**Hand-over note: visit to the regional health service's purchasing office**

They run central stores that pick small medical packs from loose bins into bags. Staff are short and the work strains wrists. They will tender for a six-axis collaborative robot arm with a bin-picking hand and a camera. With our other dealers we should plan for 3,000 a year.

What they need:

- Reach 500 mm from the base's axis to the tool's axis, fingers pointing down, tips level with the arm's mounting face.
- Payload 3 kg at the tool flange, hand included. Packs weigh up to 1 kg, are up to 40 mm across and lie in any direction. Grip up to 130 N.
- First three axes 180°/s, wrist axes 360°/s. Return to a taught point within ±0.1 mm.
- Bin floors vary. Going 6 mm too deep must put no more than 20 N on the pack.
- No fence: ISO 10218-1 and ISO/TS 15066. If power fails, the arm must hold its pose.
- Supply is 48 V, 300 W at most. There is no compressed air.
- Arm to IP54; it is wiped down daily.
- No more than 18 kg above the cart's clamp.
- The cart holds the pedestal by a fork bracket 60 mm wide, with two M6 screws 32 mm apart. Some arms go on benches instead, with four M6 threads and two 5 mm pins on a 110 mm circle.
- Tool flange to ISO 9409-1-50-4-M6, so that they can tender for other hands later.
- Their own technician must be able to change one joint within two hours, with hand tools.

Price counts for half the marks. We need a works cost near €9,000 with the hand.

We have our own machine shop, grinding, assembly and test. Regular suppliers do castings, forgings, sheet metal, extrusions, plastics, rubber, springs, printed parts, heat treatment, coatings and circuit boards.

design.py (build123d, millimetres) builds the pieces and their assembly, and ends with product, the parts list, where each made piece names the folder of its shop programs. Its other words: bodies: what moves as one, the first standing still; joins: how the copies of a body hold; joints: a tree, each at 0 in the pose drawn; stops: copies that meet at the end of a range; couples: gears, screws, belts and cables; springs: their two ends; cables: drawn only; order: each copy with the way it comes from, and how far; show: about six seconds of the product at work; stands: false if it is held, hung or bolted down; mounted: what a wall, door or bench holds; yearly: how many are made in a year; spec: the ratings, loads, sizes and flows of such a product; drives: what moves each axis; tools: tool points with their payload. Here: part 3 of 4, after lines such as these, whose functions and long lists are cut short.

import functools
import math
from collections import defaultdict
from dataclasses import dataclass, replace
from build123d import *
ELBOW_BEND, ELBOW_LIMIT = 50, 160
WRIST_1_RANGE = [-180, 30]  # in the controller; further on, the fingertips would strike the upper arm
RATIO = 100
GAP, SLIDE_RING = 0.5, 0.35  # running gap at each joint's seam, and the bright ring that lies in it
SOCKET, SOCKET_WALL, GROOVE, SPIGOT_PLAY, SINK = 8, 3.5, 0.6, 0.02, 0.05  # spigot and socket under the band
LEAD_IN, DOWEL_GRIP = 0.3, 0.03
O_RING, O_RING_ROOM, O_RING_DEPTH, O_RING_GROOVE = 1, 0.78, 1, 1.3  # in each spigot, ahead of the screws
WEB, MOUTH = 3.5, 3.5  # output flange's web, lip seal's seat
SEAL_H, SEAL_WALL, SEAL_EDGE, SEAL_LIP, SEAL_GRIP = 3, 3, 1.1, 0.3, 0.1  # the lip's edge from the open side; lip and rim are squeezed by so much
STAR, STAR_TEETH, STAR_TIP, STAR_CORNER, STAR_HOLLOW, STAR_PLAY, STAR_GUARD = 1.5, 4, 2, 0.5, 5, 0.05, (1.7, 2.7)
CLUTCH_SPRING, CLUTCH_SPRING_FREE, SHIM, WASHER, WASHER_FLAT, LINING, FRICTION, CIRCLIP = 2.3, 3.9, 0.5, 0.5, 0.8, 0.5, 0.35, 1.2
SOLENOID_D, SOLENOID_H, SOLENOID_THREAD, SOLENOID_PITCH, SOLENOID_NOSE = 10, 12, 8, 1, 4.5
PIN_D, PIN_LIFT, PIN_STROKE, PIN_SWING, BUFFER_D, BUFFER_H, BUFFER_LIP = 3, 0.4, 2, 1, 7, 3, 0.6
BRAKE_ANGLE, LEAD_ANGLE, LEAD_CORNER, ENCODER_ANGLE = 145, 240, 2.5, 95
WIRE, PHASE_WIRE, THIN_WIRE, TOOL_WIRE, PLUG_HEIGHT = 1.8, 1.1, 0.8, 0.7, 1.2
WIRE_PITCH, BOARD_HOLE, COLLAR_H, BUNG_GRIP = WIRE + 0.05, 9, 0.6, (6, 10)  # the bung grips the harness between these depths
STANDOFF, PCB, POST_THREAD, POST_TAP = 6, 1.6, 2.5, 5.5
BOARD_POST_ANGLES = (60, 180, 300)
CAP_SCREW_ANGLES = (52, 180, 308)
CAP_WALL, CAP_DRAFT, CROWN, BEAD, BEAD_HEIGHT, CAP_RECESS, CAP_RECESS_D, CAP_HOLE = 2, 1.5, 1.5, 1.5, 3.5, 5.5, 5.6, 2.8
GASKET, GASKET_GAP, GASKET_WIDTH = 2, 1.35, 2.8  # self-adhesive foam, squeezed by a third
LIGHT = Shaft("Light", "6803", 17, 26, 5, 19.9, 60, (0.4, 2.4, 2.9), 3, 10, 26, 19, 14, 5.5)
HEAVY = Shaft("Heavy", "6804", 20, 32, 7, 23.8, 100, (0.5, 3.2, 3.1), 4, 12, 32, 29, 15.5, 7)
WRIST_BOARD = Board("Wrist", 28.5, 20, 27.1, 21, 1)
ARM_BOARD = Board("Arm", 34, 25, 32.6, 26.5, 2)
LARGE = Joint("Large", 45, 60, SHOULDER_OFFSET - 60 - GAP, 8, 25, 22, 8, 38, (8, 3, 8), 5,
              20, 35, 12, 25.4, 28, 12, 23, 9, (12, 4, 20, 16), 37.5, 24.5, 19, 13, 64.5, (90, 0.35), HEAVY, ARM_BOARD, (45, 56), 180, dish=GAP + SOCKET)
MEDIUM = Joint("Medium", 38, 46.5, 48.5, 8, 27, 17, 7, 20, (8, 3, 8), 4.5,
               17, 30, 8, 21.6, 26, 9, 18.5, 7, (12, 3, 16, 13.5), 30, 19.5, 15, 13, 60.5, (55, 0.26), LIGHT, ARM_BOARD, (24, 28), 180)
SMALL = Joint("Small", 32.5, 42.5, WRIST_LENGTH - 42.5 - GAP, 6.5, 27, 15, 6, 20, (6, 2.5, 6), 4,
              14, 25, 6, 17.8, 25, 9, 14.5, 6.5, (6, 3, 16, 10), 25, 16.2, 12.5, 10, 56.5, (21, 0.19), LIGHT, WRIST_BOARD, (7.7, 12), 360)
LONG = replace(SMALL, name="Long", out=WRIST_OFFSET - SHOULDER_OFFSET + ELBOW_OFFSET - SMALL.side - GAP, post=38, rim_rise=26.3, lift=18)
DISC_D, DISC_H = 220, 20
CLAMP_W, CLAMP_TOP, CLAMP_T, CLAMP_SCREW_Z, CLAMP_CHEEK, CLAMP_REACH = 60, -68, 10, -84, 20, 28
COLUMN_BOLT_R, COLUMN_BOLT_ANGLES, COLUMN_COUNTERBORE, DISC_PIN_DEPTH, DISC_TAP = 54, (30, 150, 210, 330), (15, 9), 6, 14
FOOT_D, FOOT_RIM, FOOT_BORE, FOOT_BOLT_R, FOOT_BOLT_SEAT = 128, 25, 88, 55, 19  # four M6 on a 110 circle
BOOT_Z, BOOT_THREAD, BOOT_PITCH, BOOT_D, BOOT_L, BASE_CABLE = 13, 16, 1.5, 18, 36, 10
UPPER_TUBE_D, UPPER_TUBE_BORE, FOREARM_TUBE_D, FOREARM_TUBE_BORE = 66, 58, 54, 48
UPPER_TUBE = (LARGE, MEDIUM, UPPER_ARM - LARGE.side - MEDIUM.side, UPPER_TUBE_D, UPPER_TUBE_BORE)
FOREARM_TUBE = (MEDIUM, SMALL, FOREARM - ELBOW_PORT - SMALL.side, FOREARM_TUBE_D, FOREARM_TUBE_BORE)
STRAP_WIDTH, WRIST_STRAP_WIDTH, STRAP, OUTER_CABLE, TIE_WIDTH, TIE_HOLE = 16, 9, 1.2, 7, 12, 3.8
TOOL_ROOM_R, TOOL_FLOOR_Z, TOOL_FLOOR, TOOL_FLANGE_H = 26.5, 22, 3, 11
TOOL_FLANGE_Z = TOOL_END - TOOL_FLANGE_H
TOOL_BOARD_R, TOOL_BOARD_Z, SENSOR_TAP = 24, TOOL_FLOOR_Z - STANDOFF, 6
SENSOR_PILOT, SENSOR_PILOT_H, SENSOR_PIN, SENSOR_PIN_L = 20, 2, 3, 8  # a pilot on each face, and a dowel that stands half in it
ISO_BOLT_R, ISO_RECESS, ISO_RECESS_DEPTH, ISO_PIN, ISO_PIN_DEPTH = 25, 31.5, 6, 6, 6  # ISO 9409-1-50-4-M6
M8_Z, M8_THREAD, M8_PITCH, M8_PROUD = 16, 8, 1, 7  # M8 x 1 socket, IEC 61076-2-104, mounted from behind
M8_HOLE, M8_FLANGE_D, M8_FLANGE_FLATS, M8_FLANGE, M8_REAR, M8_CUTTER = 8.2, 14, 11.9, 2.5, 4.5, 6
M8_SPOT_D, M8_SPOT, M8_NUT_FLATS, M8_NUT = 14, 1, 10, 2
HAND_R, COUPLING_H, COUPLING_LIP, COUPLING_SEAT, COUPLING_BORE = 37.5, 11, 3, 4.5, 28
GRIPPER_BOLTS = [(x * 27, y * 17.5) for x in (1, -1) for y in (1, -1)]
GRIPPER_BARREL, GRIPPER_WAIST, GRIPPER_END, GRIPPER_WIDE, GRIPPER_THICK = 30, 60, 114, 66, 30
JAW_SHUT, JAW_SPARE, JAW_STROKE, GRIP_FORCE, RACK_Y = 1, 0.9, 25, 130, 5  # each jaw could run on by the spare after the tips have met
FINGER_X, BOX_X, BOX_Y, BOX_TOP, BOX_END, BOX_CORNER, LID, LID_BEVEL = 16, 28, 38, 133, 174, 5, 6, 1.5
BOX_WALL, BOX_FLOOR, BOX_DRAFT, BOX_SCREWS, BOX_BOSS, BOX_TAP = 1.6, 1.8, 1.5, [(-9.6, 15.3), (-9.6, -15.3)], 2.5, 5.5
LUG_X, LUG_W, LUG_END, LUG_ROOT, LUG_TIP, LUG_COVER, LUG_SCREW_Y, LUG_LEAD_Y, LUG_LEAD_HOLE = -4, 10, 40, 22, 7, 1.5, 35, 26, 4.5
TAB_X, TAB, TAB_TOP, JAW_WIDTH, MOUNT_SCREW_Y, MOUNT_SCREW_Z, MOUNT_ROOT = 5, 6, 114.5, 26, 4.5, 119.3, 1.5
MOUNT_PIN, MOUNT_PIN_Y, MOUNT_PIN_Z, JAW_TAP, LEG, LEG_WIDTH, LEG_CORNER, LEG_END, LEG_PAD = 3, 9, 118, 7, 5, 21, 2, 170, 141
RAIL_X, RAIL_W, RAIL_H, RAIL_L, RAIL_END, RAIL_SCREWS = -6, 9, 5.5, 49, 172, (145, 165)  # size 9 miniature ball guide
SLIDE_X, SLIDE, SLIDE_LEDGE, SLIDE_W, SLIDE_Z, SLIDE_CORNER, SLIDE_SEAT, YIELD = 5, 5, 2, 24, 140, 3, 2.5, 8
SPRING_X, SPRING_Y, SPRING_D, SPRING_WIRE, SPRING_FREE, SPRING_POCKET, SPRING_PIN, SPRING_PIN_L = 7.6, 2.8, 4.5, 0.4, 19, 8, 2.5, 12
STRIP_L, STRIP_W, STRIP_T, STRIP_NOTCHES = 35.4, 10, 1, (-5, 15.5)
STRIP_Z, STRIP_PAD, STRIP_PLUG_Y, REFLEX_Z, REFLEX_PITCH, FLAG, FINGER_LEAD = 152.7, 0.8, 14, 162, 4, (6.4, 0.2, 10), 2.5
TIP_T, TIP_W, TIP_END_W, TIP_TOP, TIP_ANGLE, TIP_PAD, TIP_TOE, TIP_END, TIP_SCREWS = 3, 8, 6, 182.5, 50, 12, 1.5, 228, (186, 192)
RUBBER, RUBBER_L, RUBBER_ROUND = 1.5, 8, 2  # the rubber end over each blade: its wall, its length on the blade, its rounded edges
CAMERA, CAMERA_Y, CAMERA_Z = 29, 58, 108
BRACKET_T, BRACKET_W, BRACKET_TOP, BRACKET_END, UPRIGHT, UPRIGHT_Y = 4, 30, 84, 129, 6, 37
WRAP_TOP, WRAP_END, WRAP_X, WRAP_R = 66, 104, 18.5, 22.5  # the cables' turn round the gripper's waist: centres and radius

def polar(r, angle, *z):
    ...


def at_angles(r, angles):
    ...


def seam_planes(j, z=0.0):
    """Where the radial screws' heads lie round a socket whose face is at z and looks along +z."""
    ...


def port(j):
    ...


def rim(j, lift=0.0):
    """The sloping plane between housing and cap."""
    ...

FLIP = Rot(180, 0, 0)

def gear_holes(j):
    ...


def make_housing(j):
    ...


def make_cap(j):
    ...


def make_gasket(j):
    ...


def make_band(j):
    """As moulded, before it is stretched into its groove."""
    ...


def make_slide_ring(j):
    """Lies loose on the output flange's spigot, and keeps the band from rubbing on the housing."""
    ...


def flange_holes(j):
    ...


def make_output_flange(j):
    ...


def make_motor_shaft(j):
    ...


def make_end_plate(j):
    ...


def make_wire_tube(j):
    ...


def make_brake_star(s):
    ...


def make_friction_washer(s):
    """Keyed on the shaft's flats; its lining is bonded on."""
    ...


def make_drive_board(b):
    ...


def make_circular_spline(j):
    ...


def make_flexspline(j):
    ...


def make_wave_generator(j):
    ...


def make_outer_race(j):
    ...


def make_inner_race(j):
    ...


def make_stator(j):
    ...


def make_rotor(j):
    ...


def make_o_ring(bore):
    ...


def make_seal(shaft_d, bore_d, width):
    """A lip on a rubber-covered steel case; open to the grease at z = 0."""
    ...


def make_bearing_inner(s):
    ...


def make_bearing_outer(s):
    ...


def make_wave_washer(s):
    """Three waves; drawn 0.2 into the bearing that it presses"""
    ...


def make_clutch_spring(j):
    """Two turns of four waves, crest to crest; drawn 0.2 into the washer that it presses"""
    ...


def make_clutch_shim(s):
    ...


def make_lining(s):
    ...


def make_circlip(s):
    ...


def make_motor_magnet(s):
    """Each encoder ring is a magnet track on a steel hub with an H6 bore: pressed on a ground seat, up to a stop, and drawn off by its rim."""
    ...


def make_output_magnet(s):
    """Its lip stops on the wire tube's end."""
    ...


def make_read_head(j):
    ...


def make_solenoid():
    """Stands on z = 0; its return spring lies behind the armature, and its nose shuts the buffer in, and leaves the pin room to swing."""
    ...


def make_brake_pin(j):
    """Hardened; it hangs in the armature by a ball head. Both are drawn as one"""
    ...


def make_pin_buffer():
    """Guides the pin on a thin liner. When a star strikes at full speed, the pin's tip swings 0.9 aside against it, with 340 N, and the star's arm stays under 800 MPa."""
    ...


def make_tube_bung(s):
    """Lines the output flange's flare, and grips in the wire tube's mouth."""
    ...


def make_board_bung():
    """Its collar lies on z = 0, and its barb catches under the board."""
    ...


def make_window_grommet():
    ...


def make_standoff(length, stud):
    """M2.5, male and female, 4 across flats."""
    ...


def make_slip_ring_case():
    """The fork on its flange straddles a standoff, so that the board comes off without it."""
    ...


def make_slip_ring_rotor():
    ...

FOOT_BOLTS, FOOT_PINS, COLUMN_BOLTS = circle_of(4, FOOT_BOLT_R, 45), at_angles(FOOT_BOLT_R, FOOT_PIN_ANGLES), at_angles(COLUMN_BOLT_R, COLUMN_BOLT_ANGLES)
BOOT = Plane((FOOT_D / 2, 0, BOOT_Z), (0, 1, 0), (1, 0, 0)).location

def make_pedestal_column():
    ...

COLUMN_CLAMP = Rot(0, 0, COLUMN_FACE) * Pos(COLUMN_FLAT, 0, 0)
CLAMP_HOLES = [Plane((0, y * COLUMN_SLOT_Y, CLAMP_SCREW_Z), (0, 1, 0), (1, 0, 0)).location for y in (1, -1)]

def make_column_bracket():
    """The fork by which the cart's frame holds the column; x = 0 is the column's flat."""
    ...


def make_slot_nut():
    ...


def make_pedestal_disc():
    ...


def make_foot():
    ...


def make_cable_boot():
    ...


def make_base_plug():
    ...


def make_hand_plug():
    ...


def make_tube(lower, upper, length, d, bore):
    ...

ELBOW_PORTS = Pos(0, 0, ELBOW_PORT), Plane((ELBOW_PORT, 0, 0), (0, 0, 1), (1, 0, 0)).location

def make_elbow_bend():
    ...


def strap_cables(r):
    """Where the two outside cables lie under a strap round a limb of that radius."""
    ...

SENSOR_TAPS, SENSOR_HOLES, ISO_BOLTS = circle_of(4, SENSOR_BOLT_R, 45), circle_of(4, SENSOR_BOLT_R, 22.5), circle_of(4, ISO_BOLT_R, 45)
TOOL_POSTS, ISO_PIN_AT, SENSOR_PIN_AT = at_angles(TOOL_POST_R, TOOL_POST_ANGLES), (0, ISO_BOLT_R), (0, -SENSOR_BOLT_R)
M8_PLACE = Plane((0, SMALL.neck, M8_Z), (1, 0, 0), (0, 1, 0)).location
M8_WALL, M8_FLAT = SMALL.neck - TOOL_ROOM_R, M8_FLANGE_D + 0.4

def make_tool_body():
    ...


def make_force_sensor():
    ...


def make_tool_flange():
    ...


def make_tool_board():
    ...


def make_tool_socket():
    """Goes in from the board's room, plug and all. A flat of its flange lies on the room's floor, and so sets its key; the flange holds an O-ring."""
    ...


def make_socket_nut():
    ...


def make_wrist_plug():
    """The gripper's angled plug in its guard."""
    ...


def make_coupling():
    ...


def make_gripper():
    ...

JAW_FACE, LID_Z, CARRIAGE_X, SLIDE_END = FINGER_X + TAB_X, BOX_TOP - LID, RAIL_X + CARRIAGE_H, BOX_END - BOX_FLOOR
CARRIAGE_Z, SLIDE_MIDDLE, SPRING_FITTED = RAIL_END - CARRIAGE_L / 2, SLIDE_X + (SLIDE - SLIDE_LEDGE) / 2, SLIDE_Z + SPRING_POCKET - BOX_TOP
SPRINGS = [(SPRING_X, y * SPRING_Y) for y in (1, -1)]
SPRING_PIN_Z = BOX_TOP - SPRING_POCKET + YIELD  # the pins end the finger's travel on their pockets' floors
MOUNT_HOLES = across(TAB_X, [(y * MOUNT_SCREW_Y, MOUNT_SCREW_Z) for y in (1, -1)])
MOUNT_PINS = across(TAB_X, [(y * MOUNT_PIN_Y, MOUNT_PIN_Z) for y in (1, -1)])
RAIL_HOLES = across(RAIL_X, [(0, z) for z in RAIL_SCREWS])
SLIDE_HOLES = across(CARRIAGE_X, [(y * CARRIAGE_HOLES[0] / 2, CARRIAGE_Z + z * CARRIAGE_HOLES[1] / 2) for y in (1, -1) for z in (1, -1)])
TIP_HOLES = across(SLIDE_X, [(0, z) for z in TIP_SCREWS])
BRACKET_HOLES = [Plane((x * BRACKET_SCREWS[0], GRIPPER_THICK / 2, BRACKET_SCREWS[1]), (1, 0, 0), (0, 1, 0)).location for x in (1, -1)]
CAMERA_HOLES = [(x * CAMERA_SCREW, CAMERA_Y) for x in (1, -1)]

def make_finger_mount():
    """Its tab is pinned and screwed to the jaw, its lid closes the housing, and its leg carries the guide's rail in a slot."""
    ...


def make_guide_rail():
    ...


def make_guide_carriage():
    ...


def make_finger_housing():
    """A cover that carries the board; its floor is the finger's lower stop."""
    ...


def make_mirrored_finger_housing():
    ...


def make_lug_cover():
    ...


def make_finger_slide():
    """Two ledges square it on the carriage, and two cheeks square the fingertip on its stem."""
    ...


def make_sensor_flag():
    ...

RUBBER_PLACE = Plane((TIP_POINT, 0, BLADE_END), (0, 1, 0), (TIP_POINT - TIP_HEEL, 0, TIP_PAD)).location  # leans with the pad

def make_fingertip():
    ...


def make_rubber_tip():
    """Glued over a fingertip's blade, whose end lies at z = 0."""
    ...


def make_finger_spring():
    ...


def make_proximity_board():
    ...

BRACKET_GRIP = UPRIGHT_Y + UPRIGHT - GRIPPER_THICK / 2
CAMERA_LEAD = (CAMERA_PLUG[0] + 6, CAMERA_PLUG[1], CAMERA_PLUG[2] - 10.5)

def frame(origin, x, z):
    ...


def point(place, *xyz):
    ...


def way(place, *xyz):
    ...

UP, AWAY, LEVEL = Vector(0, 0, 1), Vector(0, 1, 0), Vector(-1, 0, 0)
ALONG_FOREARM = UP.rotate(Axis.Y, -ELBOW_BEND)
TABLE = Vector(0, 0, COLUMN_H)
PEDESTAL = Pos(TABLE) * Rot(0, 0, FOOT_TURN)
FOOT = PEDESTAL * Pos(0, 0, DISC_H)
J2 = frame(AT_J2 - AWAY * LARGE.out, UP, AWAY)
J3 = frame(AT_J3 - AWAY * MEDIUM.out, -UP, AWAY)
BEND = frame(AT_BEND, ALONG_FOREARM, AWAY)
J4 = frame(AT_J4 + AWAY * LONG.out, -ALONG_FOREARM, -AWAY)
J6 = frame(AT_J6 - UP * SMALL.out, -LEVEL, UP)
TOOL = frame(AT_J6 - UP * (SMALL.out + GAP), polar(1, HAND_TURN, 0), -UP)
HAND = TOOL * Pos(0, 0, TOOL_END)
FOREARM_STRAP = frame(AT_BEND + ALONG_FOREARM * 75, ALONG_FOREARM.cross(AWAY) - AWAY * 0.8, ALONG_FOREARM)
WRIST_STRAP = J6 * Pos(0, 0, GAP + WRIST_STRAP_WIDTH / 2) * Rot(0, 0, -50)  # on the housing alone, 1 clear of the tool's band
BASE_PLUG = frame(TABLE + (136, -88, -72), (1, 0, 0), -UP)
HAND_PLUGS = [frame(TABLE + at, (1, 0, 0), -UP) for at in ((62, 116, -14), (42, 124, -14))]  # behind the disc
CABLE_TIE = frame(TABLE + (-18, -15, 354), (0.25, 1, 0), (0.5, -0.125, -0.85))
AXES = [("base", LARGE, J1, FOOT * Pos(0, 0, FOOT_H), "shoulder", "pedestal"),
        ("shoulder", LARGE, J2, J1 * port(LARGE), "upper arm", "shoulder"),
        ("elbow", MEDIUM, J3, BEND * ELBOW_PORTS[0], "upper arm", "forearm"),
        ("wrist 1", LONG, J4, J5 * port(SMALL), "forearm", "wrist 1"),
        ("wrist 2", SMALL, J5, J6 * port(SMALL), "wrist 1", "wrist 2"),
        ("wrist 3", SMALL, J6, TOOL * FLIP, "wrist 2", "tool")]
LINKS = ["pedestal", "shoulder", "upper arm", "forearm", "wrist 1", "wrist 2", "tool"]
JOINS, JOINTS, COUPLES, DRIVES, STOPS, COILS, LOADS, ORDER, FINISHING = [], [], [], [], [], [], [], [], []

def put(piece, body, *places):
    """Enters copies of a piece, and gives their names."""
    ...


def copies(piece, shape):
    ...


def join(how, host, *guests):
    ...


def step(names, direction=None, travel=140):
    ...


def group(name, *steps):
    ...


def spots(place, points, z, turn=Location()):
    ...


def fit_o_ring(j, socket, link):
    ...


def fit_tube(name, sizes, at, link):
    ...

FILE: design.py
def fit_joint(name, j, at, socket, link, output):
    """One joint module, built aside. Gives its group."""
    size, s, out = ("Small" if j is LONG else j.name), j.shaft, socket * Pos(0, 0, GAP)
    rotor, pin, clutch, rear = name + " rotor", name + " brake", name + " slip clutch", way(at, 0, 0, 1)
    lifted = lambda z: at * Pos(0, 0, z)
    brake = at * Pos(*polar(s.pin_r, BRAKE_ANGLE, j.deck))
    board_posts, cap_posts = at_angles(j.board.post_r, BOARD_POST_ANGLES), at_angles(j.post_r, CAP_SCREW_ANGLES)

    housing = put(f"{j.name} housing", link, at)
    shaft_seal = put(f"{s.name} shaft seal", link, lifted(j.seat + LEAD_IN))
    stator = put(f"{size} stator", link, at)
    shaft = put(f"{size} motor shaft", rotor, at)
    magnets = put(f"{size} rotor", rotor, at)
    inner = put(f"{s.name} bearing inner ring", rotor, lifted(j.front_bearing), lifted(j.rear_bearing))
    outer = put(f"{s.name} bearing outer ring", link, lifted(j.front_bearing), lifted(j.rear_bearing))
    shim = put(f"{s.name} clutch shim", rotor, lifted(j.shim_z))
    spring = put(f"{size} clutch spring", rotor, lifted(j.shim_z + SHIM))
    washers = put(f"{s.name} friction washer", rotor, lifted(j.washer_z), lifted(j.clip_z - WASHER))
    linings = put(f"{s.name} lining", rotor, lifted(j.star_z - LINING), lifted(j.star_z + STAR))
    star = put(f"{s.name} brake star", clutch, lifted(j.star_z) * Rot(0, 0, BRAKE_ANGLE + 180 / STAR_TEETH))
    clip = put(f"{s.name} circlip", rotor, lifted(j.clip_z) * Rot(0, 0, 90))
    tube_seal = put(f"{s.name} tube seal", rotor, lifted(j.shaft_end - SEAL_H - LEAD_IN))
    preload = put(f"{s.name} wave washer", link, lifted(j.bearing_floor))
    plate = put(f"{size} end plate", link, at)
    buffer = put("Pin buffer", link, brake * Pos(0, 0, j.plate_z + BUFFER_LIP - j.deck))
    grommet = put("Window grommet", link, at * frame((j.barrel - 0.5, 0, j.window_z), (0, 1, 0), (1, 0, 0)))
    posts = put(f"Cap post {j.post}", link, *[at * Rot(0, 0, a) * Pos(j.post_r, 0, j.ledge) for a in CAP_SCREW_ANGLES])
    spline = put(f"{size} circular spline", link, at)
    cup = put(f"{size} flexspline", output, out)
    generator = put(f"{size} wave generator", rotor, at)
    races = put(f"{size} outer race", link, at) + put(f"{size} inner race", output, out)
    gear_screws = put("Screw M3x20", link, *spots(at, gear_holes(j), j.gear_head, FLIP))
    lip = put(f"{size} output seal", link, lifted(MOUTH) * FLIP)
    flange = put(f"{size} output flange", output, out)
    tube = put(f"{size} wire tube", output, out)
    flange_screws = put("Screw M{1}x{2}".format(*j.flange_screw), output, *spots(out, flange_holes(j), -j.dish, FLIP))
    slide_ring = put(f"{size} slide ring", output, socket)
    solenoid = put("Brake solenoid", link, brake) + put(f"{s.name} brake pin", pin, brake)
    motor_ring = put(f"{s.name} motor encoder ring", rotor, lifted(j.shaft_end))
    lower = put("Standoff", link, *spots(at, board_posts, j.deck))
    head = put(f"{size} encoder read head", link, lifted(j.deck + STANDOFF))
    upper = put("Long standoff" if j.lift else "Standoff", link, *spots(at, board_posts, j.deck + STANDOFF + PCB))
    output_ring = put(f"{s.name} output encoder ring", output, out * Pos(0, 0, j.tube_end))
    board = put(f"{j.board.name} drive board", link, lifted(j.board_z))
    board_screws = put("Pan screw M2.5x6", link, *spots(at, board_posts, j.board_z + PCB))
    gasket = put(f"{size} gasket", link, at * rim(j).location * Pos(GASKET_GAP / 2 * math.tan(math.radians(j.rim_slope)), 0, 0))
    cap = put(f"{size} cap", link, lifted(j.top - (SMALL if j is LONG else j).top))
    cap_screws = put("Sealing screw", link, *spots(at, cap_posts, j.top - CAP_RECESS))

    join("press", housing, shaft_seal, lip)
    join("press", shaft, inner, tube_seal, motor_ring)
    join("press", plate, buffer)
    join("press", tube, flange, output_ring)
    join("snap", housing, grommet)
    join("glue", housing, stator)
    join("glue", shaft, magnets, generator)  # retaining compound
    join("glue", cap, gasket)
    join("clamp", shaft, clip)
    discs = []
    for k, side in enumerate((rear, -rear)):
        join("glue", [washers[k]], [linings[k]])
        discs.append(group(f"{name} friction disc {k + 1}", step([washers[k]]), step([linings[k]], side, 10)))
    if name == "wrist 3":
        slip_ring = put("Slip ring case", link, lifted(j.board_z)) + put("Slip ring rotor", output, out * Pos(0, 0, j.board_z))
        join("glue", tube, slip_ring[1:])
        closing = [step(names, rear) for names in (slip_ring, board, board_screws)]
    else:  # a bung holds the harness at each end of its twist; both go in once its plugs have passed
        tube_bung, board_bung = put(f"{s.name} tube bung", output, out * Pos(0, 0, -j.dish)), put("Board bung", link, lifted(j.board_z + PCB))
        join("press", tube, tube_bung)
        join("snap", board, board_bung)
        closing = [*[step(names, rear) for names in (board, board_screws, board_bung)], step(tube_bung, -rear)]

    # The clutch runs dry. Before the rear bearing goes on it is run in, tried with a torque gauge, and shimmed to within 10 % of its slip; 0.1 of shim gives 6 %
    spindle = group(rotor, step(shaft), step(magnets, -rear), step([inner[0], outer[0]], -rear),
                    *[step(names, rear) for names in (shim, spring, discs[0], star, discs[1], clip, [inner[1], outer[1]], tube_seal)])
    stem = group(name + " output", step(flange), step(tube, rear))
    end_plate = group(name + " end plate", step(plate), step(buffer, rear, 20))
    # The spindle goes in on a mandrel that is guided in the gear's pilot, and keeps the magnets off the stator; its bore backs the motor ring's press
    module = group(name + " joint", step(housing), step(shaft_seal, -rear), *[step(names, rear) for names in (stator, preload, spindle, end_plate, posts, motor_ring)],
                   step(grommet, way(at, 1, 0, 0), 40), *[step(names, -rear) for names in (spline + cup + generator, races, gear_screws, lip, stem, flange_screws, slide_ring)],
                   fit_o_ring(SMALL if j is LONG else j, socket, output), *[step(names, rear) for names in (solenoid, lower, head, upper, output_ring)], *closing)
    FINISHING.extend([step(group(name + " cap", step(cap), step(gasket, -way(at * rim(j).location, 0, 0, 1), 20)), rear, 60), step(cap_screws, rear, 30)])

    carried = LINKS.index(link) > LINKS.index(output)  # J1 and J2 ride on their own output
    parent, child = (output, link) if carried else (link, output)
    axis = {"at": list(at.position), "axis": list(rear)}
    limits = {"elbow": {"range": [ELBOW_BEND - ELBOW_LIMIT, ELBOW_BEND + ELBOW_LIMIT]}, "wrist 1": {"range": WRIST_1_RANGE, "holds_by": solenoid}, "wrist 3": {}}.get(name, {"range": [-360, 360]})  # without power, wrist 1 sinks until its sprung pin meets the star
    JOINTS.extend([{"name": name, "type": "hinge", "on": parent, "moves": child, **axis, **limits},
                   {"name": rotor, "type": "hinge", "on": link, "moves": rotor, **axis},
                   {"name": clutch, "type": "hinge", "on": rotor, "moves": clutch, **axis, "holds_by": spring + washers[:1]},  # slips at 85, 46 or 18 N m of the joint: 1.5 times its peak or more, and well under what its gear bears in a shock
                   {"name": pin, "type": "slide", "on": link, "moves": pin, "at": list(brake.position), "axis": list(-rear), "range": [0, PIN_STROKE], "holds_by": solenoid}])
    COUPLES.append({"follows": rotor, "drive": name, "ratio": RATIO if carried else -RATIO, "between": generator + cup, "unit": True})
    DRIVES.append({"joint": name, "by": stator + magnets, "rated": j.torque[0], "peak": j.torque[1], "speed": j.speed, "brake": True})
    return module


def close_seam(j, socket, link, host):
    """The radial screws of one seam, and the band that covers them."""
    for plane in seam_planes(j):
        place = socket * plane.location
        ORDER.append(step(put("Sunk screw M{1}x{2}".format(*j.seam_screw), link, place), way(place, 0, 0, 1), 15))
    band = put(f"{j.name} band", link, socket)
    join("press", [host], band)  # stretched on, and held by its own tension
    FINISHING.append({"put": band, "in_place": "opened"})


def fit_tool_end():
    flange = put("Tool flange", "tool", TOOL)
    sensor = put("Force sensor", "tool", TOOL)
    pins = put("Dowel 3x8", "tool", *[TOOL * Pos(*SENSOR_PIN_AT, z - SENSOR_PIN_L / 2) for z in (TOOL_FLOOR_Z + TOOL_FLOOR, TOOL_FLANGE_Z)])
    sensor_screws = put("Screw M3x8", "tool", *spots(TOOL, SENSOR_HOLES, TOOL_FLANGE_Z - 3, FLIP))
    body = put("Tool body", "tool", TOOL)
    join("press", body, pins[:1])
    join("press", flange, pins[1:])
    socket, side = put("Tool socket", "tool", TOOL * M8_PLACE), way(TOOL, 0, 1, 0)
    o_ring = put("Socket O-ring", "tool", TOOL * M8_PLACE * Pos(0, 0, -M8_WALL - O_RING_ROOM / 2))
    sealed = group("tool socket", step(socket), step(o_ring, side, 20))
    pinned = group("tool body", step(body), step(pins[:1], -UP, 30), {"put": sealed, "path": [list(side * -15), list(side * -15 + UP * 30)]},
                   step(put("Socket nut", "tool", TOOL * M8_PLACE * Pos(0, 0, -M8_SPOT)), side, 20))
    body_screws = put("Screw M3x8", "tool", *spots(TOOL, SENSOR_TAPS, TOOL_FLOOR_Z, FLIP))
    posts = put("Standoff", "tool", *spots(TOOL, TOOL_POSTS, TOOL_FLOOR_Z, FLIP))
    board = put("Tool board", "tool", TOOL * Pos(0, 0, TOOL_BOARD_Z) * Rot(0, 180, 0))
    screws = put("Pan screw M2.5x6", "tool", *spots(TOOL, TOOL_POSTS, TOOL_BOARD_Z - PCB, FLIP))
    return group("tool end", step(flange), *[step(names, UP, 60) for names in (pins[1:], sensor, sensor_screws, pinned, body_screws, posts, board, screws)])


def strip_place(side):
    """The proximity board's underside: it is taped upright to the housing's wall, and leans with it."""
    lean = math.radians(BOX_DRAFT)
    wall, inward = BOX_Y / 2 - BOX_WALL - (STRIP_Z - BOX_TOP) * math.tan(lean), Vector(0, -side * math.cos(lean), -math.sin(lean))
    return frame(Vector(SLIDE_X, side * wall, STRIP_Z) + inward * STRIP_PAD, (-side, 0, 0), inward)

def fit_finger(k, jaw_place, side):
    """A finger unit on its jaw: the finger floats on a ball guide and two springs, and the board watches a flag on its slide."""
    jaw, finger, at = f"jaw {k}", f"finger {k}", jaw_place * Pos(FINGER_X, 0, 0)
    outward, wall = way(at, 1, 0, 0), at * strip_place(side)
    on = lambda holes, depth, turn=Location(): [at * hole * Pos(0, 0, depth) * turn for hole in holes]
    mount = put("Finger mount", jaw, at)
    dowels = put("Dowel 3x8", jaw, *on(MOUNT_PINS, -4))
    guide = put("Guide rail", jaw, at) + put("Guide carriage", finger, at)
    rail_screws = put("Sunk screw M3x10", jaw, *on(RAIL_HOLES, SINK - LEG, FLIP))
    springs = put("Finger spring", jaw, *spots(at, SPRINGS, BOX_TOP - SPRING_POCKET))
    slide = put("Finger slide", finger, at)
    pins = put("Dowel 2.5x12", finger, *spots(at, SPRINGS, SPRING_PIN_Z))
    flag = put("Sensor flag", finger, at * Pos(SLIDE_MIDDLE, side * (SLIDE_W + FLAG[1]) / 2, REFLEX_Z + (FLAG[2] - REFLEX_PITCH) / 2))
    slide_screws = put("Screw M3x5", finger, *on(SLIDE_HOLES, SLIDE_SEAT))
    housing = put("Finger housing" if side < 0 else "Mirrored finger housing", jaw, at)
    board, pad = put("Proximity board", jaw, wall), put("Foam pad", jaw, wall)
    screws = put("Screw M2.5x10", jaw, *spots(at, BOX_SCREWS, LID_Z, FLIP))
    cover = put("Lug cover", jaw, at * Pos(LUG_X, 0, BOX_TOP - LUG_COVER) * Rot(0, 0, 90 - 90 * side))
    grommet = put("Finger grommet", jaw, at * Pos(LUG_X, side * LUG_LEAD_Y, BOX_TOP - LUG_COVER) * FLIP)
    cover_screw = put("Pan screw M2.5x6", jaw, at * Pos(LUG_X, side * LUG_SCREW_Y, BOX_TOP - LUG_COVER) * FLIP)
    tip = put("Fingertip", finger, at)
    rubber = put("Rubber tip", finger, at * RUBBER_PLACE)
    tip_screws = put("Pan screw M2.5x8", finger, *on(TIP_HOLES, SLIDE))
    join("press", mount, dowels)
    join("press", slide, pins)
    join("snap", cover, grommet)
    join("glue", slide, flag)
    join("glue", tip, rubber)
    join("glue", pad, board, housing)
    runner = group(f"finger slide {k}", step(slide), step(pins, UP, 20), step(flag, way(at, 0, side, 0), 10))
    strip = group(f"finger board {k}", step(board), step(pad, -way(wall, 0, 0, 1), 10))
    shell = group(f"finger housing {k}", step(housing), {"put": strip, "path": [list(way(wall, 0, 0, 4)), list(way(wall, 0, 0, 4) + UP * 50)]})
    lid = group(f"lug cover {k}", step(cover), step(grommet, UP, 20))
    unit = group(f"finger unit {k}", step(mount), step(dowels, -outward, 20), step(guide, -UP, 70), step(rail_screws, -outward, 20),
                 *[step(names, -UP, 70) for names in (springs, runner)], step(slide_screws, outward, 20), step(shell, -UP, 70),
                 *[step(names, UP, 30) for names in (screws, lid, cover_screw)], step(tip, -outward, 20), step(tip_screws, outward, 15),
                 step(rubber, way(at * RUBBER_PLACE, 0, 0, 1), 20))
    ORDER.extend([step(unit, outward, 60), step(put("Screw M3x12", jaw, *on(MOUNT_HOLES, TAB)), outward, 20)])
    JOINTS.extend([{"name": jaw, "type": "slide", "on": "tool", "moves": jaw, "at": list(point(at, 0, 0, GRIPPER_END)), "axis": list(outward),
                    "range": [-JAW_SHUT - JAW_SPARE, JAW_STROKE - JAW_SHUT - JAW_SPARE]},
                   {"name": finger, "type": "slide", "on": jaw, "moves": finger, "at": list(point(at, RAIL_X + RAIL_H / 2, 0, CARRIAGE_Z)), "axis": list(UP), "range": [0, YIELD]}])
    STOPS.extend([{"joint": finger, "at": 0, "between": slide + housing}, {"joint": finger, "at": YIELD, "between": pins[:1] + mount}])
    COILS.extend({"copy": name, "from": [jaw, list(point(at, x, y, SLIDE_Z - SPRING_FITTED))], "to": [finger, list(point(at, x, y, SLIDE_Z))]} for name, (x, y) in zip(springs, SPRINGS))
    LOADS.append({"on": tip[0], "newtons": GRIP_FORCE, "way": list(outward), "at": list(point(jaw_place, JAW_SHUT + RUBBER, 0, TIP_END - 4))})


def fit_hand():
    jaw_places, side = [HAND, HAND * Rot(0, 0, 180)], way(HAND, 0, 1, 0)
    pin = put("Dowel 6x10", "tool", HAND * Pos(*ISO_PIN_AT, 0.5 - ISO_PIN_DEPTH))
    join("press", ["Tool flange-1"], pin)  # m6 in H7, a push fit; the gripper shuts it in
    gripper = put("Gripper", "tool", HAND) + [put("Gripper jaw", f"jaw {k + 1}", place)[0] for k, place in enumerate(jaw_places)]
    plug = put("Wrist plug", "tool", TOOL)
    join("press", ["Tool socket-1"], plug)  # plugged in, and held by its coupling nut
    ORDER.extend([step(pin, -UP, 20), step(put("Coupling", "tool", HAND), -UP, 30), step(put("Screw M6x12", "tool", *spots(HAND, ISO_BOLTS, COUPLING_SEAT)), -UP, 30),
                  step(gripper, -UP, 30), step(put("Screw M4x25", "tool", *spots(HAND, GRIPPER_BOLTS, GRIPPER_BARREL)), -UP, 130), step(plug, side, 30)])
    for k, place in enumerate(jaw_places):
        fit_finger(k + 1, place, 2 * k - 1)
    DRIVES.extend({"joint": f"jaw {k}", "by": [gripper[0], gripper[k]], "rated": GRIP_FORCE, "peak": GRIP_FORCE, "speed": 75, "brake": True} for k in (1, 2))
    camera, camera_plug = put("Camera", "tool", HAND), put("Camera plug", "tool", HAND)
    join("press", camera, camera_plug)  # plugged in, and held by its two locking screws
    eye = group("camera", step(put("Camera bracket", "tool", HAND)), step(camera, -UP, 20),
                step(put("Screw M3x8", "tool", *spots(HAND, CAMERA_HOLES, CAMERA_Z - BRACKET_T, FLIP)), UP, 30))
    ORDER.extend([step(eye, side, 40), step(put("Screw M4x35", "tool", *[HAND * hole * Pos(0, 0, BRACKET_GRIP) for hole in BRACKET_HOLES]), side, 70),
                  step(camera_plug, way(HAND, 1, 0, 0), 20)])


def fit_robot():
    j1, j2, j3, j4, j5, j6 = [fit_joint(*axis) for axis in AXES]
    tool_end = fit_tool_end()
    disc, pins = put("Pedestal disc", "pedestal", PEDESTAL), put("Dowel 5x12", "pedestal", *spots(FOOT, FOOT_PINS, -DISC_PIN_DEPTH))
    clamp = PEDESTAL * COLUMN_CLAMP
    join("press", disc, pins)
    ORDER.extend([step(put("Pedestal column", "pedestal", PEDESTAL)), step(put("Slot nut", "pedestal", *[clamp * hole * Pos(0, 0, -4) for hole in CLAMP_HOLES]), UP, 110),
                  step(put("Column bracket", "pedestal", clamp), way(clamp, 1, 0, 0), 20),
                  step(put("Screw M6x14", "pedestal", *[clamp * hole * Pos(0, 0, CLAMP_T / 2 + 1) for hole in CLAMP_HOLES]), way(clamp, 1, 0, 0), 30), step(disc, UP, 20),
                  step(put("Screw M8x25", "pedestal", *spots(PEDESTAL, COLUMN_BOLTS, DISC_H - COLUMN_COUNTERBORE[1])), UP, 40), step(pins, UP, 20), step(put("Foot", "pedestal", FOOT), UP, 20),
                  step(put("Screw M6x30", "pedestal", *spots(FOOT, FOOT_BOLTS, FOOT_BOLT_SEAT)), UP, 110),
                  step(put("Cable boot", "pedestal", FOOT * BOOT), way(FOOT, 1, 0, 0), 30), step(put("Base plug", "pedestal", BASE_PLUG), -UP, 20),
                  step(put("Hand cable plug", "pedestal", *HAND_PLUGS), UP, 20)])
    upper_tube, forearm_tube = J2 * port(LARGE), BEND * ELBOW_PORTS[1]
    # what comes next, from where, and the seam that it closes: size, socket, the socket's link and piece
    for names, direction, *seam in [
            (j1, UP, LARGE, AXES[0][3], "pedestal", "Foot-1"),
            (j2, AWAY, LARGE, AXES[1][3], "shoulder", "Large housing-1"),
            (fit_tube("Upper arm tube", UPPER_TUBE, upper_tube, "upper arm"), UP, LARGE, upper_tube, "upper arm", "Large housing-2"),
            (j3, UP, MEDIUM, J3 * port(MEDIUM), "upper arm", "Medium housing-1"),
            (put("Elbow bend", "forearm", BEND), -AWAY, MEDIUM, AXES[2][3], "forearm", "Elbow bend-1"),
            (fit_tube("Forearm tube", FOREARM_TUBE, forearm_tube, "forearm"), ALONG_FOREARM, MEDIUM, forearm_tube, "forearm", "Elbow bend-1"),
            (j4, ALONG_FOREARM, SMALL, J4 * port(LONG), "forearm", "Long housing-1"),
            (j5, AWAY, SMALL, AXES[3][3], "wrist 1", "Small housing-1"),
            (j6, LEVEL, SMALL, AXES[4][3], "wrist 2", "Small housing-2"),
            (tool_end, -UP, SMALL, AXES[5][3], "tool", "Tool body-1")]:
        ORDER.append(step(names, direction, 30))
        close_seam(*seam)
    ORDER.extend(FINISHING)
    fit_hand()
    # The cable tie holds only the two cables to each other, and hangs with them beside the upper arm
    straps = put("Forearm strap", "forearm", FOREARM_STRAP), put("Wrist strap", "wrist 2", WRIST_STRAP), put("Cable tie", "upper arm", CABLE_TIE), put("Gripper wrap", "tool", HAND)
    join("tie", ["Forearm tube-1"], straps[0])
    join("tie", ["Small housing-2"], straps[1])
    join("tie", ["Gripper-1"], straps[3])
    ORDER.extend({"put": names, "in_place": "wound"} for names in straps)


fit_robot()


# ================================================================ cables
TUBE_POWER, TUBE_SIGNAL = (2, 11.2), (-10.4, 4.5)  # the middle plugs' mouths, which look along +x and +y
PORT_POWER_Y, PORT_SIGNAL_Y, RIM_PLUG = 3.9, -5.2, 4.3  # the outer plugs' mouths: aside of the port's axis, and inside the board's rim
LOOP_HEIGHT, LOOP_REACH, SLACK_WAVES, SLACK_SWING = 6.4, 11.6, 6, 1.6  # the harness's loop over the board, and its waves in the wire tube
TOOL_POWER, TOOL_BUS, TOOL_PLUG_H, TOOL_SOCKET_PLUG_R, TOOL_SENSOR_PLUG_R = (12, -3.2), (12, 3.2), 5.2, 13, 18.5  # on the tool board, which faces up to the wrist


def cable(d, finish, corners, radius=None):
    """A cable along straight runs from corner to corner, (link, point), bent at each."""
    radius, through = radius or 3.15 * d, []
    runs = [(b[1] - a[1]).normalized() for a, b in zip(corners, corners[1:])]
    through.append((*corners[0], runs[0]))
    for (link, corner), before, after in zip(corners[1:], runs, runs[1:]):
        reach = radius * math.tan(math.radians(before.get_angle(after) / 2))
        if reach > 0.05:
            through += [(link, corner - before * reach, before), (link, corner + after * reach, after)]
    through.append((*corners[-1], runs[-1]))
    apart = [p for p, q in zip(through, through[1:] + [None]) if q is None or (q[1] - p[1]).length > 0.6]
    return {"d": d, "finish": finish, "through": [[link, list(at), list(direction)] for link, at, direction in apart]}


def slung(d, points):
    """A black cable that hangs in a free curve through (link, point) or (link, point, direction)."""
    through = []
    for k, (link, at, *given) in enumerate(points):
        before, after = Vector(at) - Vector(points[max(k - 1, 0)][1]), Vector(points[min(k + 1, len(points) - 1)][1]) - Vector(at)
        direction = Vector(given[0]) if given else sum((v.normalized() for v in (before, after) if v.length), Vector())
        through.append([link, list(Vector(at)), list(direction.normalized())])
    return {"d": d, "finish": "black rubber", "through": through}


def run(link, place, angle, *corners):
    """Corners (radius, z) in one plane through a piece's axis, each with the way across that plane."""
    return [(link, point(place, *polar(r, angle, z)), way(place, *polar(1, angle + 90, 0))) for r, z in corners]


def loom(d, colours, corners):
    """Wires side by side."""
    sides = [corners[0][2]]
    for _, _, side in corners[1:]:
        sides.append(side if side.dot(sides[-1]) >= 0 else -side)
    return [cable(d, colour + " plastic", [(link, at + side * (k - (len(colours) - 1) / 2) * (d + 0.05)) for (link, at, _), side in zip(corners, sides)])
            for k, colour in enumerate(colours)]


def plug_z(j):
    return j.board_z + PCB + PLUG_HEIGHT


def abreast(link, place, angle, *corners, aside=(-WIRE_PITCH, 0, WIRE_PITCH)):
    """Where a harness's three wires pass corners (radius, z) that lie in one plane through a piece's axis."""
    return [(link, [point(place * Rot(0, 0, angle), r, y, z) for y in aside]) for r, z in corners]


def harness(stations):
    """The black and red 48 V pair and the grey signal cable."""
    return [cable(WIRE, colour + " plastic", [(link, points[k]) for link, points in stations]) for k, colour in enumerate(("black", "red", "grey"))]


def half_twist(first, second):
    """The stations between two at which the wires lie in opposite order."""
    (link, before), (_, after) = first, second
    along, wide = after[1] - before[1], before[1] - before[0]
    return [(link, [before[1] + along * n / 4 + wide.rotate(Axis((0, 0, 0), along), 45 * n) * k for k in (-1, 0, 1)]) for n in (1, 2, 3)]


def to_bung(_, j, at, socket, link, output):
    """From a drive board's two middle plugs, in a loop that lets them be pulled, and down through the board's hole."""
    z, high, (px, py), (sx, sy) = plug_z(j), j.board_z + PCB + LOOP_HEIGHT, TUBE_POWER, TUBE_SIGNAL
    pair = [[(px, py + k, z), (reach, py + k, z), (reach, y, high), (0, y, high)] for k, reach, y in ((1, LOOP_REACH + 2, -WIRE_PITCH), (-1, LOOP_REACH, 0))]
    reach = WIRE_PITCH + LOOP_REACH
    signal = [(sx, sy, z), (sx, reach, z), (0, reach, high), (0, WIRE_PITCH, high)]
    return [(link, [point(at, *corner) for corner in corners]) for corners in zip(*pair, signal)]


def to_tube(name, j, at, socket, link, output, turn=0):
    """On through the wire tube to the flange's bung, which is turned so far from the socket's x. Between the bungs the wires lie in waves, whose slack the twist takes up."""
    out = socket * Pos(0, 0, GAP) * Rot(0, 0, turn)
    twist = way(at, 1, 0, 0).get_signed_angle(way(out, 1, 0, 0), way(at, 0, 0, 1))
    start, end = j.board_z - 3, BUNG_GRIP[1] - j.dish + 2.5
    stations = to_bung(name, j, at, socket, link, output)
    for k in range(SLACK_WAVES + 2):
        part, swing = k / (SLACK_WAVES + 1), (-1) ** k * SLACK_SWING * (0 < k <= SLACK_WAVES)
        stations += abreast(link if part < 0.5 else output, at, twist * part, (swing, start + (end - start) * part))
    return stations


def to_port(_, j, at, socket, link, output, slant=False):
    """From a drive board's two outer plugs through the window to the side port's axis; on a slant if a dished flange stands in the port, or if the window lies too near that axis for two bends."""
    inside, outside = j.post_r - 0.4, j.post_r + 11
    corners = [(inside, j.window_z + 1.5), (inside + 7.5, j.window_z - 1), (outside + 4.6, j.out)] if slant else [(inside, j.window_z), (outside, j.window_z), (outside, j.out)]
    return (abreast(link, at, 0, (j.board.mouth_r, plug_z(j)), (inside, plug_z(j)), aside=(PORT_POWER_Y + 1, PORT_POWER_Y - 1, PORT_SIGNAL_Y))
            + abreast(link, at, 0, *corners, aside=(WIRE_PITCH, 0, -WIRE_PITCH)))


def joint_leads(_, j, at, socket, link, output):
    b, s, z = j.board, j.shaft, plug_z(j)
    riser, brake_riser, head_z = max(j.lead_r, b.mouth_r + 4.2), max(b.r - 0.8, s.pin_r + 8.5), j.deck + STANDOFF + PCB / 2
    return [*loom(PHASE_WIRE, [colour for colour in ("blue", "yellow", "brown") for _ in range(b.contacts)], run(link, at, LEAD_ANGLE, (j.lead_r, j.motor_end - 1), (j.lead_r, j.deck + 2.5), (riser, j.deck + 9.5), (riser, z), (b.mouth_r, z))),
            *loom(THIN_WIRE, ("red", "black"), run(link, at, BRAKE_ANGLE, (s.pin_r + SOLENOID_D / 2, j.deck + 8), (brake_riser, j.deck + 8), (brake_riser, z), (b.r - RIM_PLUG, z))),
            *loom(0.6, ("white",), run(link, at, ENCODER_ANGLE, (b.post_r - 1, head_z), (b.r - 1.5, head_z), (b.r - 1.5, z), (b.r - RIM_PLUG, z)))]


def slip_ring_leads():
    """Out of the wire tube, and round the tool body's cup in a loop that lets it be held aside while the plugs go in."""
    leads, plug = [], TOOL_BOARD_Z - PCB - TOOL_PLUG_H
    for k, (colour, x, y) in enumerate((("red", TOOL_POWER[0], TOOL_POWER[1] - 0.5), ("black", TOOL_POWER[0], TOOL_POWER[1] + 0.5), ("grey", *TOOL_BUS))):
        aside, r, z = 1 - k, 14 - k, plug - 4
        corners = [(aside, 0, 16 - GAP - SMALL.board_z), (aside, 0, z), (aside, -r, z), (-r, -r, z), (-r, r, z), (r + 6, r, z), (r + 6, y, z), (x, y, z), (x, y, plug)]
        leads.append(cable(THIN_WIRE, colour + " plastic", [("tool", point(TOOL, -u, v, w)) for u, v, w in corners]))
    return leads


def socket_leads():
    """The tool socket's eight wires rise in a loop, so that their plug can go in once the board is on."""
    rear, z, r = TOOL_ROOM_R - M8_REAR, TOOL_BOARD_Z - PCB - PLUG_HEIGHT, TOOL_SOCKET_PLUG_R
    corners = [(0.75, rear, M8_Z), (0.75, rear - 2.25, M8_Z), (1.1, rear - 2.25, 3), (1.1, r + 2.25, 3), (1.5, r + 2.25, z), (1.5, r, z)]  # pitch, y, z
    return [cable(TOOL_WIRE, colour + " plastic", [("tool", point(TOOL, (k - 3.5) * pitch, y, z)) for pitch, y, z in corners])
            for k, colour in enumerate(("white", "brown", "green", "yellow", "grey", "pink", "blue", "red"))]


def inner_cables():
    a1, a2, a3, a4, a5, a6 = AXES
    tool_z = TOOL_BOARD_Z - PCB - PLUG_HEIGHT
    harnesses = [abreast("pedestal", FOOT, 180, (-38, BOOT_Z), (0, BOOT_Z)) + to_tube(*a1, turn=180)[::-1],
                 to_port(*a1, slant=True) + to_tube(*a2)[::-1],
                 to_port(*a2) + half_twist(to_port(*a2)[-1], to_port(*a3)[-1]) + to_port(*a3)[::-1],
                 to_tube(*a3, turn=180) + abreast("forearm", BEND, 180, (0, 0)) + to_port(*a4, slant=True)[::-1],
                 to_tube(*a4) + to_port(*a5)[::-1],
                 to_tube(*a5) + to_port(*a6)[::-1],
                 to_bung(*a6) + abreast("wrist 2", J6, 0, (0, SMALL.board_z - 10))]
    return [*[wire for stations in harnesses for wire in harness(stations)], *slip_ring_leads(), *socket_leads(),
            *[lead for axis in AXES for lead in joint_leads(*axis)],
            *loom(0.6, ("white",), run("tool", TOOL, 270, (0, TOOL_FLOOR_Z + 8), (0, 19), (22.5, 19), (22.5, tool_z), (TOOL_SENSOR_PLUG_R, tool_z)))]


def base_cable():
    out = way(FOOT, 1, 0, 0)
    return slung(BASE_CABLE, [("pedestal", point(FOOT, 38, 0, BOOT_Z), out), ("pedestal", point(FOOT, FOOT_D / 2 + BOOT_L, 0, BOOT_Z), out), ("pedestal", TABLE + (122, -66, 10)),
                              ("pedestal", BASE_PLUG.position, -UP), ("pedestal", point(BASE_PLUG, 0, 0, 12), -UP)])


def on_hand(*points, link="tool"):
    """Points (x, y, z), or (x, y, z, direction), in the hand's frame."""
    return [(link, point(HAND, x, y, z), *[way(HAND, *d) for d in direction]) for x, y, z, *direction in points]


def waist(end, angle, z, sink=0.0):
    """A point of the turn round the gripper's waist, about the centre at that end, with its direction."""
    x, y = polar(WRAP_R, angle)
    return end * WRAP_X + x, y, z, (*polar(1, angle + 90), sink)


LEAD_SPLIT = (-12, -WRAP_R, 91, (1, 0, 0))
# The camera's cable and the fingers': hanging from their plugs, in a loop over the wrist, and taped to the gripper's waist, which takes their pull.
# Between the wrist strap and the tape each has a service loop 175 long or more, where wrist 3 at its DRESS_LIMIT takes up 143
DRESS = [([(74, 92, 22), (99, 40, 26), (121, -9, 32), (122, -39, 42), (97, -61, 50), (76, -60, 73), (66, -54, 109), (45, -45, 189), (22, -35, 260)],
          [(-128, -38, 523), (-155, -31, 566), (-178, -8, 591), (-202, 37, 597), (-228, 59, 590), (-241, 82, 562)],
          [(23, -36, -34), (53, -65, -11), (59, -68, 5), (58, -63, 21), (26, -35, 52), waist(1, -50, 67, 0.4), waist(1, 0, 72, 0.15), (32, 24, 76), (22, 44, 81, (-0.2, 1, 0.3)),
           (*CAMERA_LEAD, (0, 0, 1))]),
         ([(61, 94, 22), (82, 49, 25), (110, -2, 35), (110, -26, 46), (97, -40, 59), (82, -43, 84), (79, -42, 128), (67, -35, 182), (35, -30, 254)],
          [(-128, -30, 536), (-149, -29, 573), (-171, 2, 599), (-198, 41, 608), (-226, 64, 596), (-227, 82, 560)],
          [(15, -38, -35), (41, -64, -8), (45, -66, 9), (40, -61, 25), (-1, -32, 45), (-4, -WRAP_R - 0.3, 65, (0.2, 0.15, 1)), waist(1, -90, 85, 0.2), waist(1, 0, 87), waist(1, 90, 86), waist(-1, 90, 86),
           waist(-1, 180, 89, 0.08), waist(-1, 270, 91), LEAD_SPLIT])]


def dress_cables():
    cables = []
    for k, (hanging, loop, wrap) in enumerate(DRESS):
        plug, tie = HAND_PLUGS[k], CABLE_TIE * Pos((2 * k - 1) * TIE_HOLE, 0, 0)
        forearm = FOREARM_STRAP * Pos(*strap_cables(FOREARM_TUBE_D / 2)[k], 0)
        wrist = WRIST_STRAP * Pos(*strap_cables(SMALL.barrel)[1 - k], 0)
        cables.append(slung(OUTER_CABLE, [
            *[("pedestal", point(plug, 0, 0, z), way(plug, 0, 0, -1)) for z in (10, 0)], *[("pedestal", TABLE + at) for at in hanging],
            *[("upper arm", point(tie, 0, 0, z), way(tie, 0, 0, -1)) for z in (TIE_WIDTH / 2, -TIE_WIDTH / 2)],
            ("forearm", point(forearm, 8, 0, -21), way(forearm, -6, 0, 5)), *[("forearm", point(forearm, 0, 0, z), ALONG_FOREARM) for z in (-4, STRAP_WIDTH / 2)],
            *[(link, TABLE + at) for link, at in zip(("forearm", "forearm", "wrist 1", "wrist 1", "wrist 2", "wrist 2"), loop)],
            *[("wrist 2", point(wrist, 0, 0, z), -UP) for z in (WRIST_STRAP_WIDTH / 2, -WRIST_STRAP_WIDTH / 2)], *on_hand(*wrap)]))
    return cables


def hand_leads():
    """From the wrist plug to the gripper; and to each finger's board, with a loop for the jaw's stroke."""
    leads = [slung(3, on_hand((0, 42, -COUPLING_LIP - 0.5, (0, 0, 1)), (0, 42, 9, (0, 0, 1)), (0, HAND_R, 17.5, (0, -1, 0.7))))]
    loops = [[(0, -33, 90, (0.2, -1, 0)), (4, -58, 97), (9, -73, 113), (12, -56, 122)], [(-3, -32, 92.5, (0, -1, 0.1)), (-4, -52, 99), (-8, -64, 111), (-11, -50, 119)]]
    for k, side in enumerate((-1, 1)):
        jaw, finger = f"jaw {k + 1}", HAND * Rot(0, 0, 180 * k) * Pos(FINGER_X, 0, 0)
        x, inside = -side * (FINGER_X + LUG_X), BOX_TOP + 1.5
        leads.append(slung(FINGER_LEAD, on_hand(LEAD_SPLIT, *loops[k]) + on_hand((x, -LUG_LEAD_Y - 8.5, BOX_TOP - 12, (0, 1, 0)), (x, -LUG_LEAD_Y, BOX_TOP - 3.5, (0, 0, 1)),
                                                                         (x, -LUG_LEAD_Y, inside, (0, 0, 1)), link=jaw)))
        for n, colour in enumerate(("red", "black", "white", "green")):
            aside = n - 1.5
            mouth = point(strip_place(side), -side * 0.8 * aside, STRIP_PLUG_Y, STRIP_T + 0.9)
            y, z, bend = mouth.Y, BOX_TOP + 3 - 0.45 * aside, LUG_X + 0.45 * aside
            corners = [(bend, side * LUG_LEAD_Y, inside), (bend, side * LUG_LEAD_Y, inside + 4), (bend, side * (LUG_LEAD_Y - 4), inside + 4), (bend, y, z), (mouth.X, y, z), mouth]
            leads.append(cable(0.39, colour + " plastic", [(jaw, point(finger, *corner)) for corner in corners]))
    return leads


if __name__ == "__main__":
    assembly = Compound(children=[
        *copies("Pedestal column", make_pedestal_column()),  # Pedestal column
        *copies("Column bracket", make_column_bracket()),  # Column bracket
        *copies("Slot nut", make_slot_nut()),  # Slot nut
        *copies("Pedestal disc", make_pedestal_disc()),  # Pedestal disc
        *copies("Foot", make_foot()),  # Foot
        *copies("Large housing", make_housing(LARGE)),  # Large housing
        *copies("Medium housing", make_housing(MEDIUM)),  # Medium housing
        *copies("Long housing", make_housing(LONG)),  # Long housing
        *copies("Small housing", make_housing(SMALL)),  # Small housing
        *copies("Upper arm tube", make_tube(*UPPER_TUBE)),  # Upper arm tube
        *copies("Elbow bend", make_elbow_bend()),  # Elbow bend
        *copies("Forearm tube", make_tube(*FOREARM_TUBE)),  # Forearm tube
        *copies("Large cap", make_cap(LARGE)),  # Large cap
        *copies("Large gasket", make_gasket(LARGE)),  # Large gasket
        *copies("Large band", make_band(LARGE)),  # Large band
        *copies("Large slide ring", make_slide_ring(LARGE)),  # Large slide ring
        *copies("Large O-ring", make_o_ring(LARGE.o_ring_bore)),  # Large O-ring
        *copies("Large output flange", make_output_flange(LARGE)),  # Large output flange
        *copies("Large motor shaft", make_motor_shaft(LARGE)),  # Large motor shaft
        *copies("Large end plate", make_end_plate(LARGE)),  # Large end plate
        *copies("Large wire tube", make_wire_tube(LARGE)),  # Large wire tube
        *copies("Large circular spline", make_circular_spline(LARGE)),  # Large circular spline
        *copies("Large flexspline", make_flexspline(LARGE)),  # Large flexspline
        *copies("Large wave generator", make_wave_generator(LARGE)),  # Large wave generator
        *copies("Large outer race", make_outer_race(LARGE)),  # Large outer race
        *copies("Large inner race", make_inner_race(LARGE)),  # Large inner race
        *copies("Large stator", make_stator(LARGE)),  # Large stator
        *copies("Large rotor", make_rotor(LARGE)),  # Large rotor
        *copies("Large output seal", make_seal(2 * LARGE.track_r, 2 * LARGE.mouth_r, SEAL_H)),  # Large output seal
        *copies("Large clutch spring", make_clutch_spring(LARGE)),  # Large clutch spring
        *copies("Large encoder read head", make_read_head(LARGE)),  # Large encoder read head
        *copies("Medium cap", make_cap(MEDIUM)),  # Medium cap
        *copies("Medium gasket", make_gasket(MEDIUM)),  # Medium gasket
        *copies("Medium band", make_band(MEDIUM)),  # Medium band
        *copies("Medium slide ring", make_slide_ring(MEDIUM)),  # Medium slide ring
        *copies("Medium O-ring", make_o_ring(MEDIUM.o_ring_bore)),  # Medium O-ring
        *copies("Medium output flange", make_output_flange(MEDIUM)),  # Medium output flange
        *copies("Medium motor shaft", make_motor_shaft(MEDIUM)),  # Medium motor shaft
        *copies("Medium end plate", make_end_plate(MEDIUM)),  # Medium end plate
        *copies("Medium wire tube", make_wire_tube(MEDIUM)),  # Medium wire tube
        *copies("Medium circular spline", make_circular_spline(MEDIUM)),  # Medium circular spline
        *copies("Medium flexspline", make_flexspline(MEDIUM)),  # Medium flexspline
        *copies("Medium wave generator", make_wave_generator(MEDIUM)),  # Medium wave generator
        *copies("Medium outer race", make_outer_race(MEDIUM)),  # Medium outer race
        *copies("Medium inner race", make_inner_race(MEDIUM)),  # Medium inner race
        *copies("Medium stator", make_stator(MEDIUM)),  # Medium stator
        *copies("Medium rotor", make_rotor(MEDIUM)),  # Medium rotor
        *copies("Medium output seal", make_seal(2 * MEDIUM.track_r, 2 * MEDIUM.mouth_r, SEAL_H)),  # Medium output seal
        *copies("Medium clutch spring", make_clutch_spring(MEDIUM)),  # Medium clutch spring
        *copies("Medium encoder read head", make_read_head(MEDIUM)),  # Medium encoder read head
        *copies("Small cap", make_cap(SMALL)),  # Small cap
        *copies("Small gasket", make_gasket(SMALL)),  # Small gasket
        *copies("Small band", make_band(SMALL)),  # Small band
        *copies("Small slide ring", make_slide_ring(SMALL)),  # Small slide ring
        *copies("Small O-ring", make_o_ring(SMALL.o_ring_bore)),  # Small O-ring
        *copies("Small output flange", make_output_flange(SMALL)),  # Small output flange
        *copies("Small motor shaft", make_motor_shaft(SMALL)),  # Small motor shaft
        *copies("Small end plate", make_end_plate(SMALL)),  # Small end plate
        *copies("Small wire tube", make_wire_tube(SMALL)),  # Small wire tube
        *copies("Small circular spline", make_circular_spline(SMALL)),  # Small circular spline
        *copies("Small flexspline", make_flexspline(SMALL)),  # Small flexspline
        *copies("Small wave generator", make_wave_generator(SMALL)),  # Small wave generator
        *copies("Small outer race", make_outer_race(SMALL)),  # Small outer race
        *copies("Small inner race", make_inner_race(SMALL)),  # Small inner race
        *copies("Small stator", make_stator(SMALL)),  # Small stator
        *copies("Small rotor", make_rotor(SMALL)),  # Small rotor
        *copies("Small output seal", make_seal(2 * SMALL.track_r, 2 * SMALL.mouth_r, SEAL_H)),  # Small output seal
        *copies("Small clutch spring", make_clutch_spring(SMALL)),  # Small clutch spring
        *copies("Small encoder read head", make_read_head(SMALL)),  # Small encoder read head
        *copies("Heavy brake star", make_brake_star(HEAVY)),  # Heavy brake star
        *copies("Heavy shaft seal", make_seal(HEAVY.journal, HEAVY.seal_d, HEAVY.seal_w)),  # Heavy shaft seal
        *copies("Heavy bearing inner ring", make_bearing_inner(HEAVY)),  # Heavy bearing inner ring
        *copies("Heavy bearing outer ring", make_bearing_outer(HEAVY)),  # Heavy bearing outer ring
        *copies("Heavy wave washer", make_wave_washer(HEAVY)),  # Heavy wave washer
        *copies("Heavy friction washer", make_friction_washer(HEAVY)),  # Heavy friction washer
        *copies("Heavy lining", make_lining(HEAVY)),  # Heavy lining
        *copies("Heavy clutch shim", make_clutch_shim(HEAVY)),  # Heavy clutch shim
        *copies("Heavy tube seal", make_seal(HEAVY.tube_d, HEAVY.tube_seal_d, SEAL_H)),  # Heavy tube seal
        *copies("Heavy circlip", make_circlip(HEAVY)),  # Heavy circlip
        *copies("Heavy tube bung", make_tube_bung(HEAVY)),  # Heavy tube bung
        *copies("Heavy motor encoder ring", make_motor_magnet(HEAVY)),  # Heavy motor encoder ring
        *copies("Heavy output encoder ring", make_output_magnet(HEAVY)),  # Heavy output encoder ring
        *copies("Heavy brake pin", make_brake_pin(LARGE)),  # Heavy brake pin

        *copies("Light brake star", make_brake_star(LIGHT)),  # Light brake star
        *copies("Light shaft seal", make_seal(LIGHT.journal, LIGHT.seal_d, LIGHT.seal_w)),  # Light shaft seal
        *copies("Light bearing inner ring", make_bearing_inner(LIGHT)),  # Light bearing inner ring
        *copies("Light bearing outer ring", make_bearing_outer(LIGHT)),  # Light bearing outer ring
        *copies("Light wave washer", make_wave_washer(LIGHT)),  # Light wave washer
        *copies("Light friction washer", make_friction_washer(LIGHT)),  # Light friction washer
        *copies("Light lining", make_lining(LIGHT)),  # Light lining
        *copies("Light clutch shim", make_clutch_shim(LIGHT)),  # Light clutch shim
        *copies("Light tube seal", make_seal(LIGHT.tube_d, LIGHT.tube_seal_d, SEAL_H)),  # Light tube seal
        *copies("Light circlip", make_circlip(LIGHT)),  # Light circlip
        *copies("Light tube bung", make_tube_bung(LIGHT)),  # Light tube bung
        *copies("Light motor encoder ring", make_motor_magnet(LIGHT)),  # Light motor encoder ring
        *copies("Light output encoder ring", make_output_magnet(LIGHT)),  # Light output encoder ring
        *copies("Light brake pin", make_brake_pin(SMALL)),  # Light brake pin
        *copies("Brake solenoid", make_solenoid()),  # Brake solenoid
        *copies("Pin buffer", make_pin_buffer()),  # Pin buffer
        *copies("Board bung", make_board_bung()),  # Board bung
        *copies("Window grommet", make_window_grommet()),  # Window grommet
        *copies("Arm drive board", make_drive_board(ARM_BOARD)),  # Arm drive board
        *copies("Wrist drive board", make_drive_board(WRIST_BOARD)),  # Wrist drive board
        *copies("Standoff", make_standoff(STANDOFF, 4.5)),  # Standoff
        *copies("Long standoff", make_standoff(STANDOFF + LONG.lift, 4.5)),  # Long standoff
        *copies("Cap post 38", make_standoff(LONG.post, 8)),  # Cap post 38
        *copies("Cap post 20", make_standoff(SMALL.post, 8)),  # Cap post 20
        *copies("Slip ring case", make_slip_ring_case()),  # Slip ring case
        *copies("Slip ring rotor", make_slip_ring_rotor()),  # Slip ring rotor
        *copies("Cable boot", make_cable_boot()),  # Cable boot
        *copies("Base plug", make_base_plug()),  # Base plug
        *copies("Hand cable plug", make_hand_plug()),  # Hand cable plug
        *copies("Tool body", make_tool_body()),  # Tool body
        *copies("Force sensor", make_force_sensor()),  # Force sensor
        *copies("Tool flange", make_tool_flange()),  # Tool flange
        *copies("Tool board", make_tool_board()),  # Tool board
        *copies("Tool socket", make_tool_socket()),  # Tool socket
        *copies("Socket O-ring", make_o_ring(M8_THREAD)),  # Socket O-ring
        *copies("Socket nut", make_socket_nut()),  # Socket nut
        *copies("Wrist plug", make_wrist_plug()),  # Wrist plug
        *copies("Coupling", make_coupling()),  # Coupling
        *copies("Gripper", make_gripper()),  # Gripper
        *copies("Finger housing", make_finger_housing()),  # Finger housing
        *copies("Mirrored finger housing", make_mirrored_finger_housing()),  # Mirrored finger housing
        *copies("Lug cover", make_lug_cover()),  # Lug cover
        *copies("Finger mount", make_finger_mount()),  # Finger mount
        *copies("Guide rail", make_guide_rail()),  # Guide rail
        *copies("Guide carriage", make_guide_carriage()),  # Guide carriage
        *copies("Sensor flag", make_sensor_flag()),  # Sensor flag
        *copies("Finger slide", make_finger_slide()),  # Finger slide
        *copies("Fingertip", make_fingertip()),  # Fingertip
        *copies("Rubber tip", make_rubber_tip()),  # Rubber tip
        *copies("Finger spring", make_finger_spring()),  # Finger spring
        *copies("Proximity board", make_proximity_board()),  # Proximity board
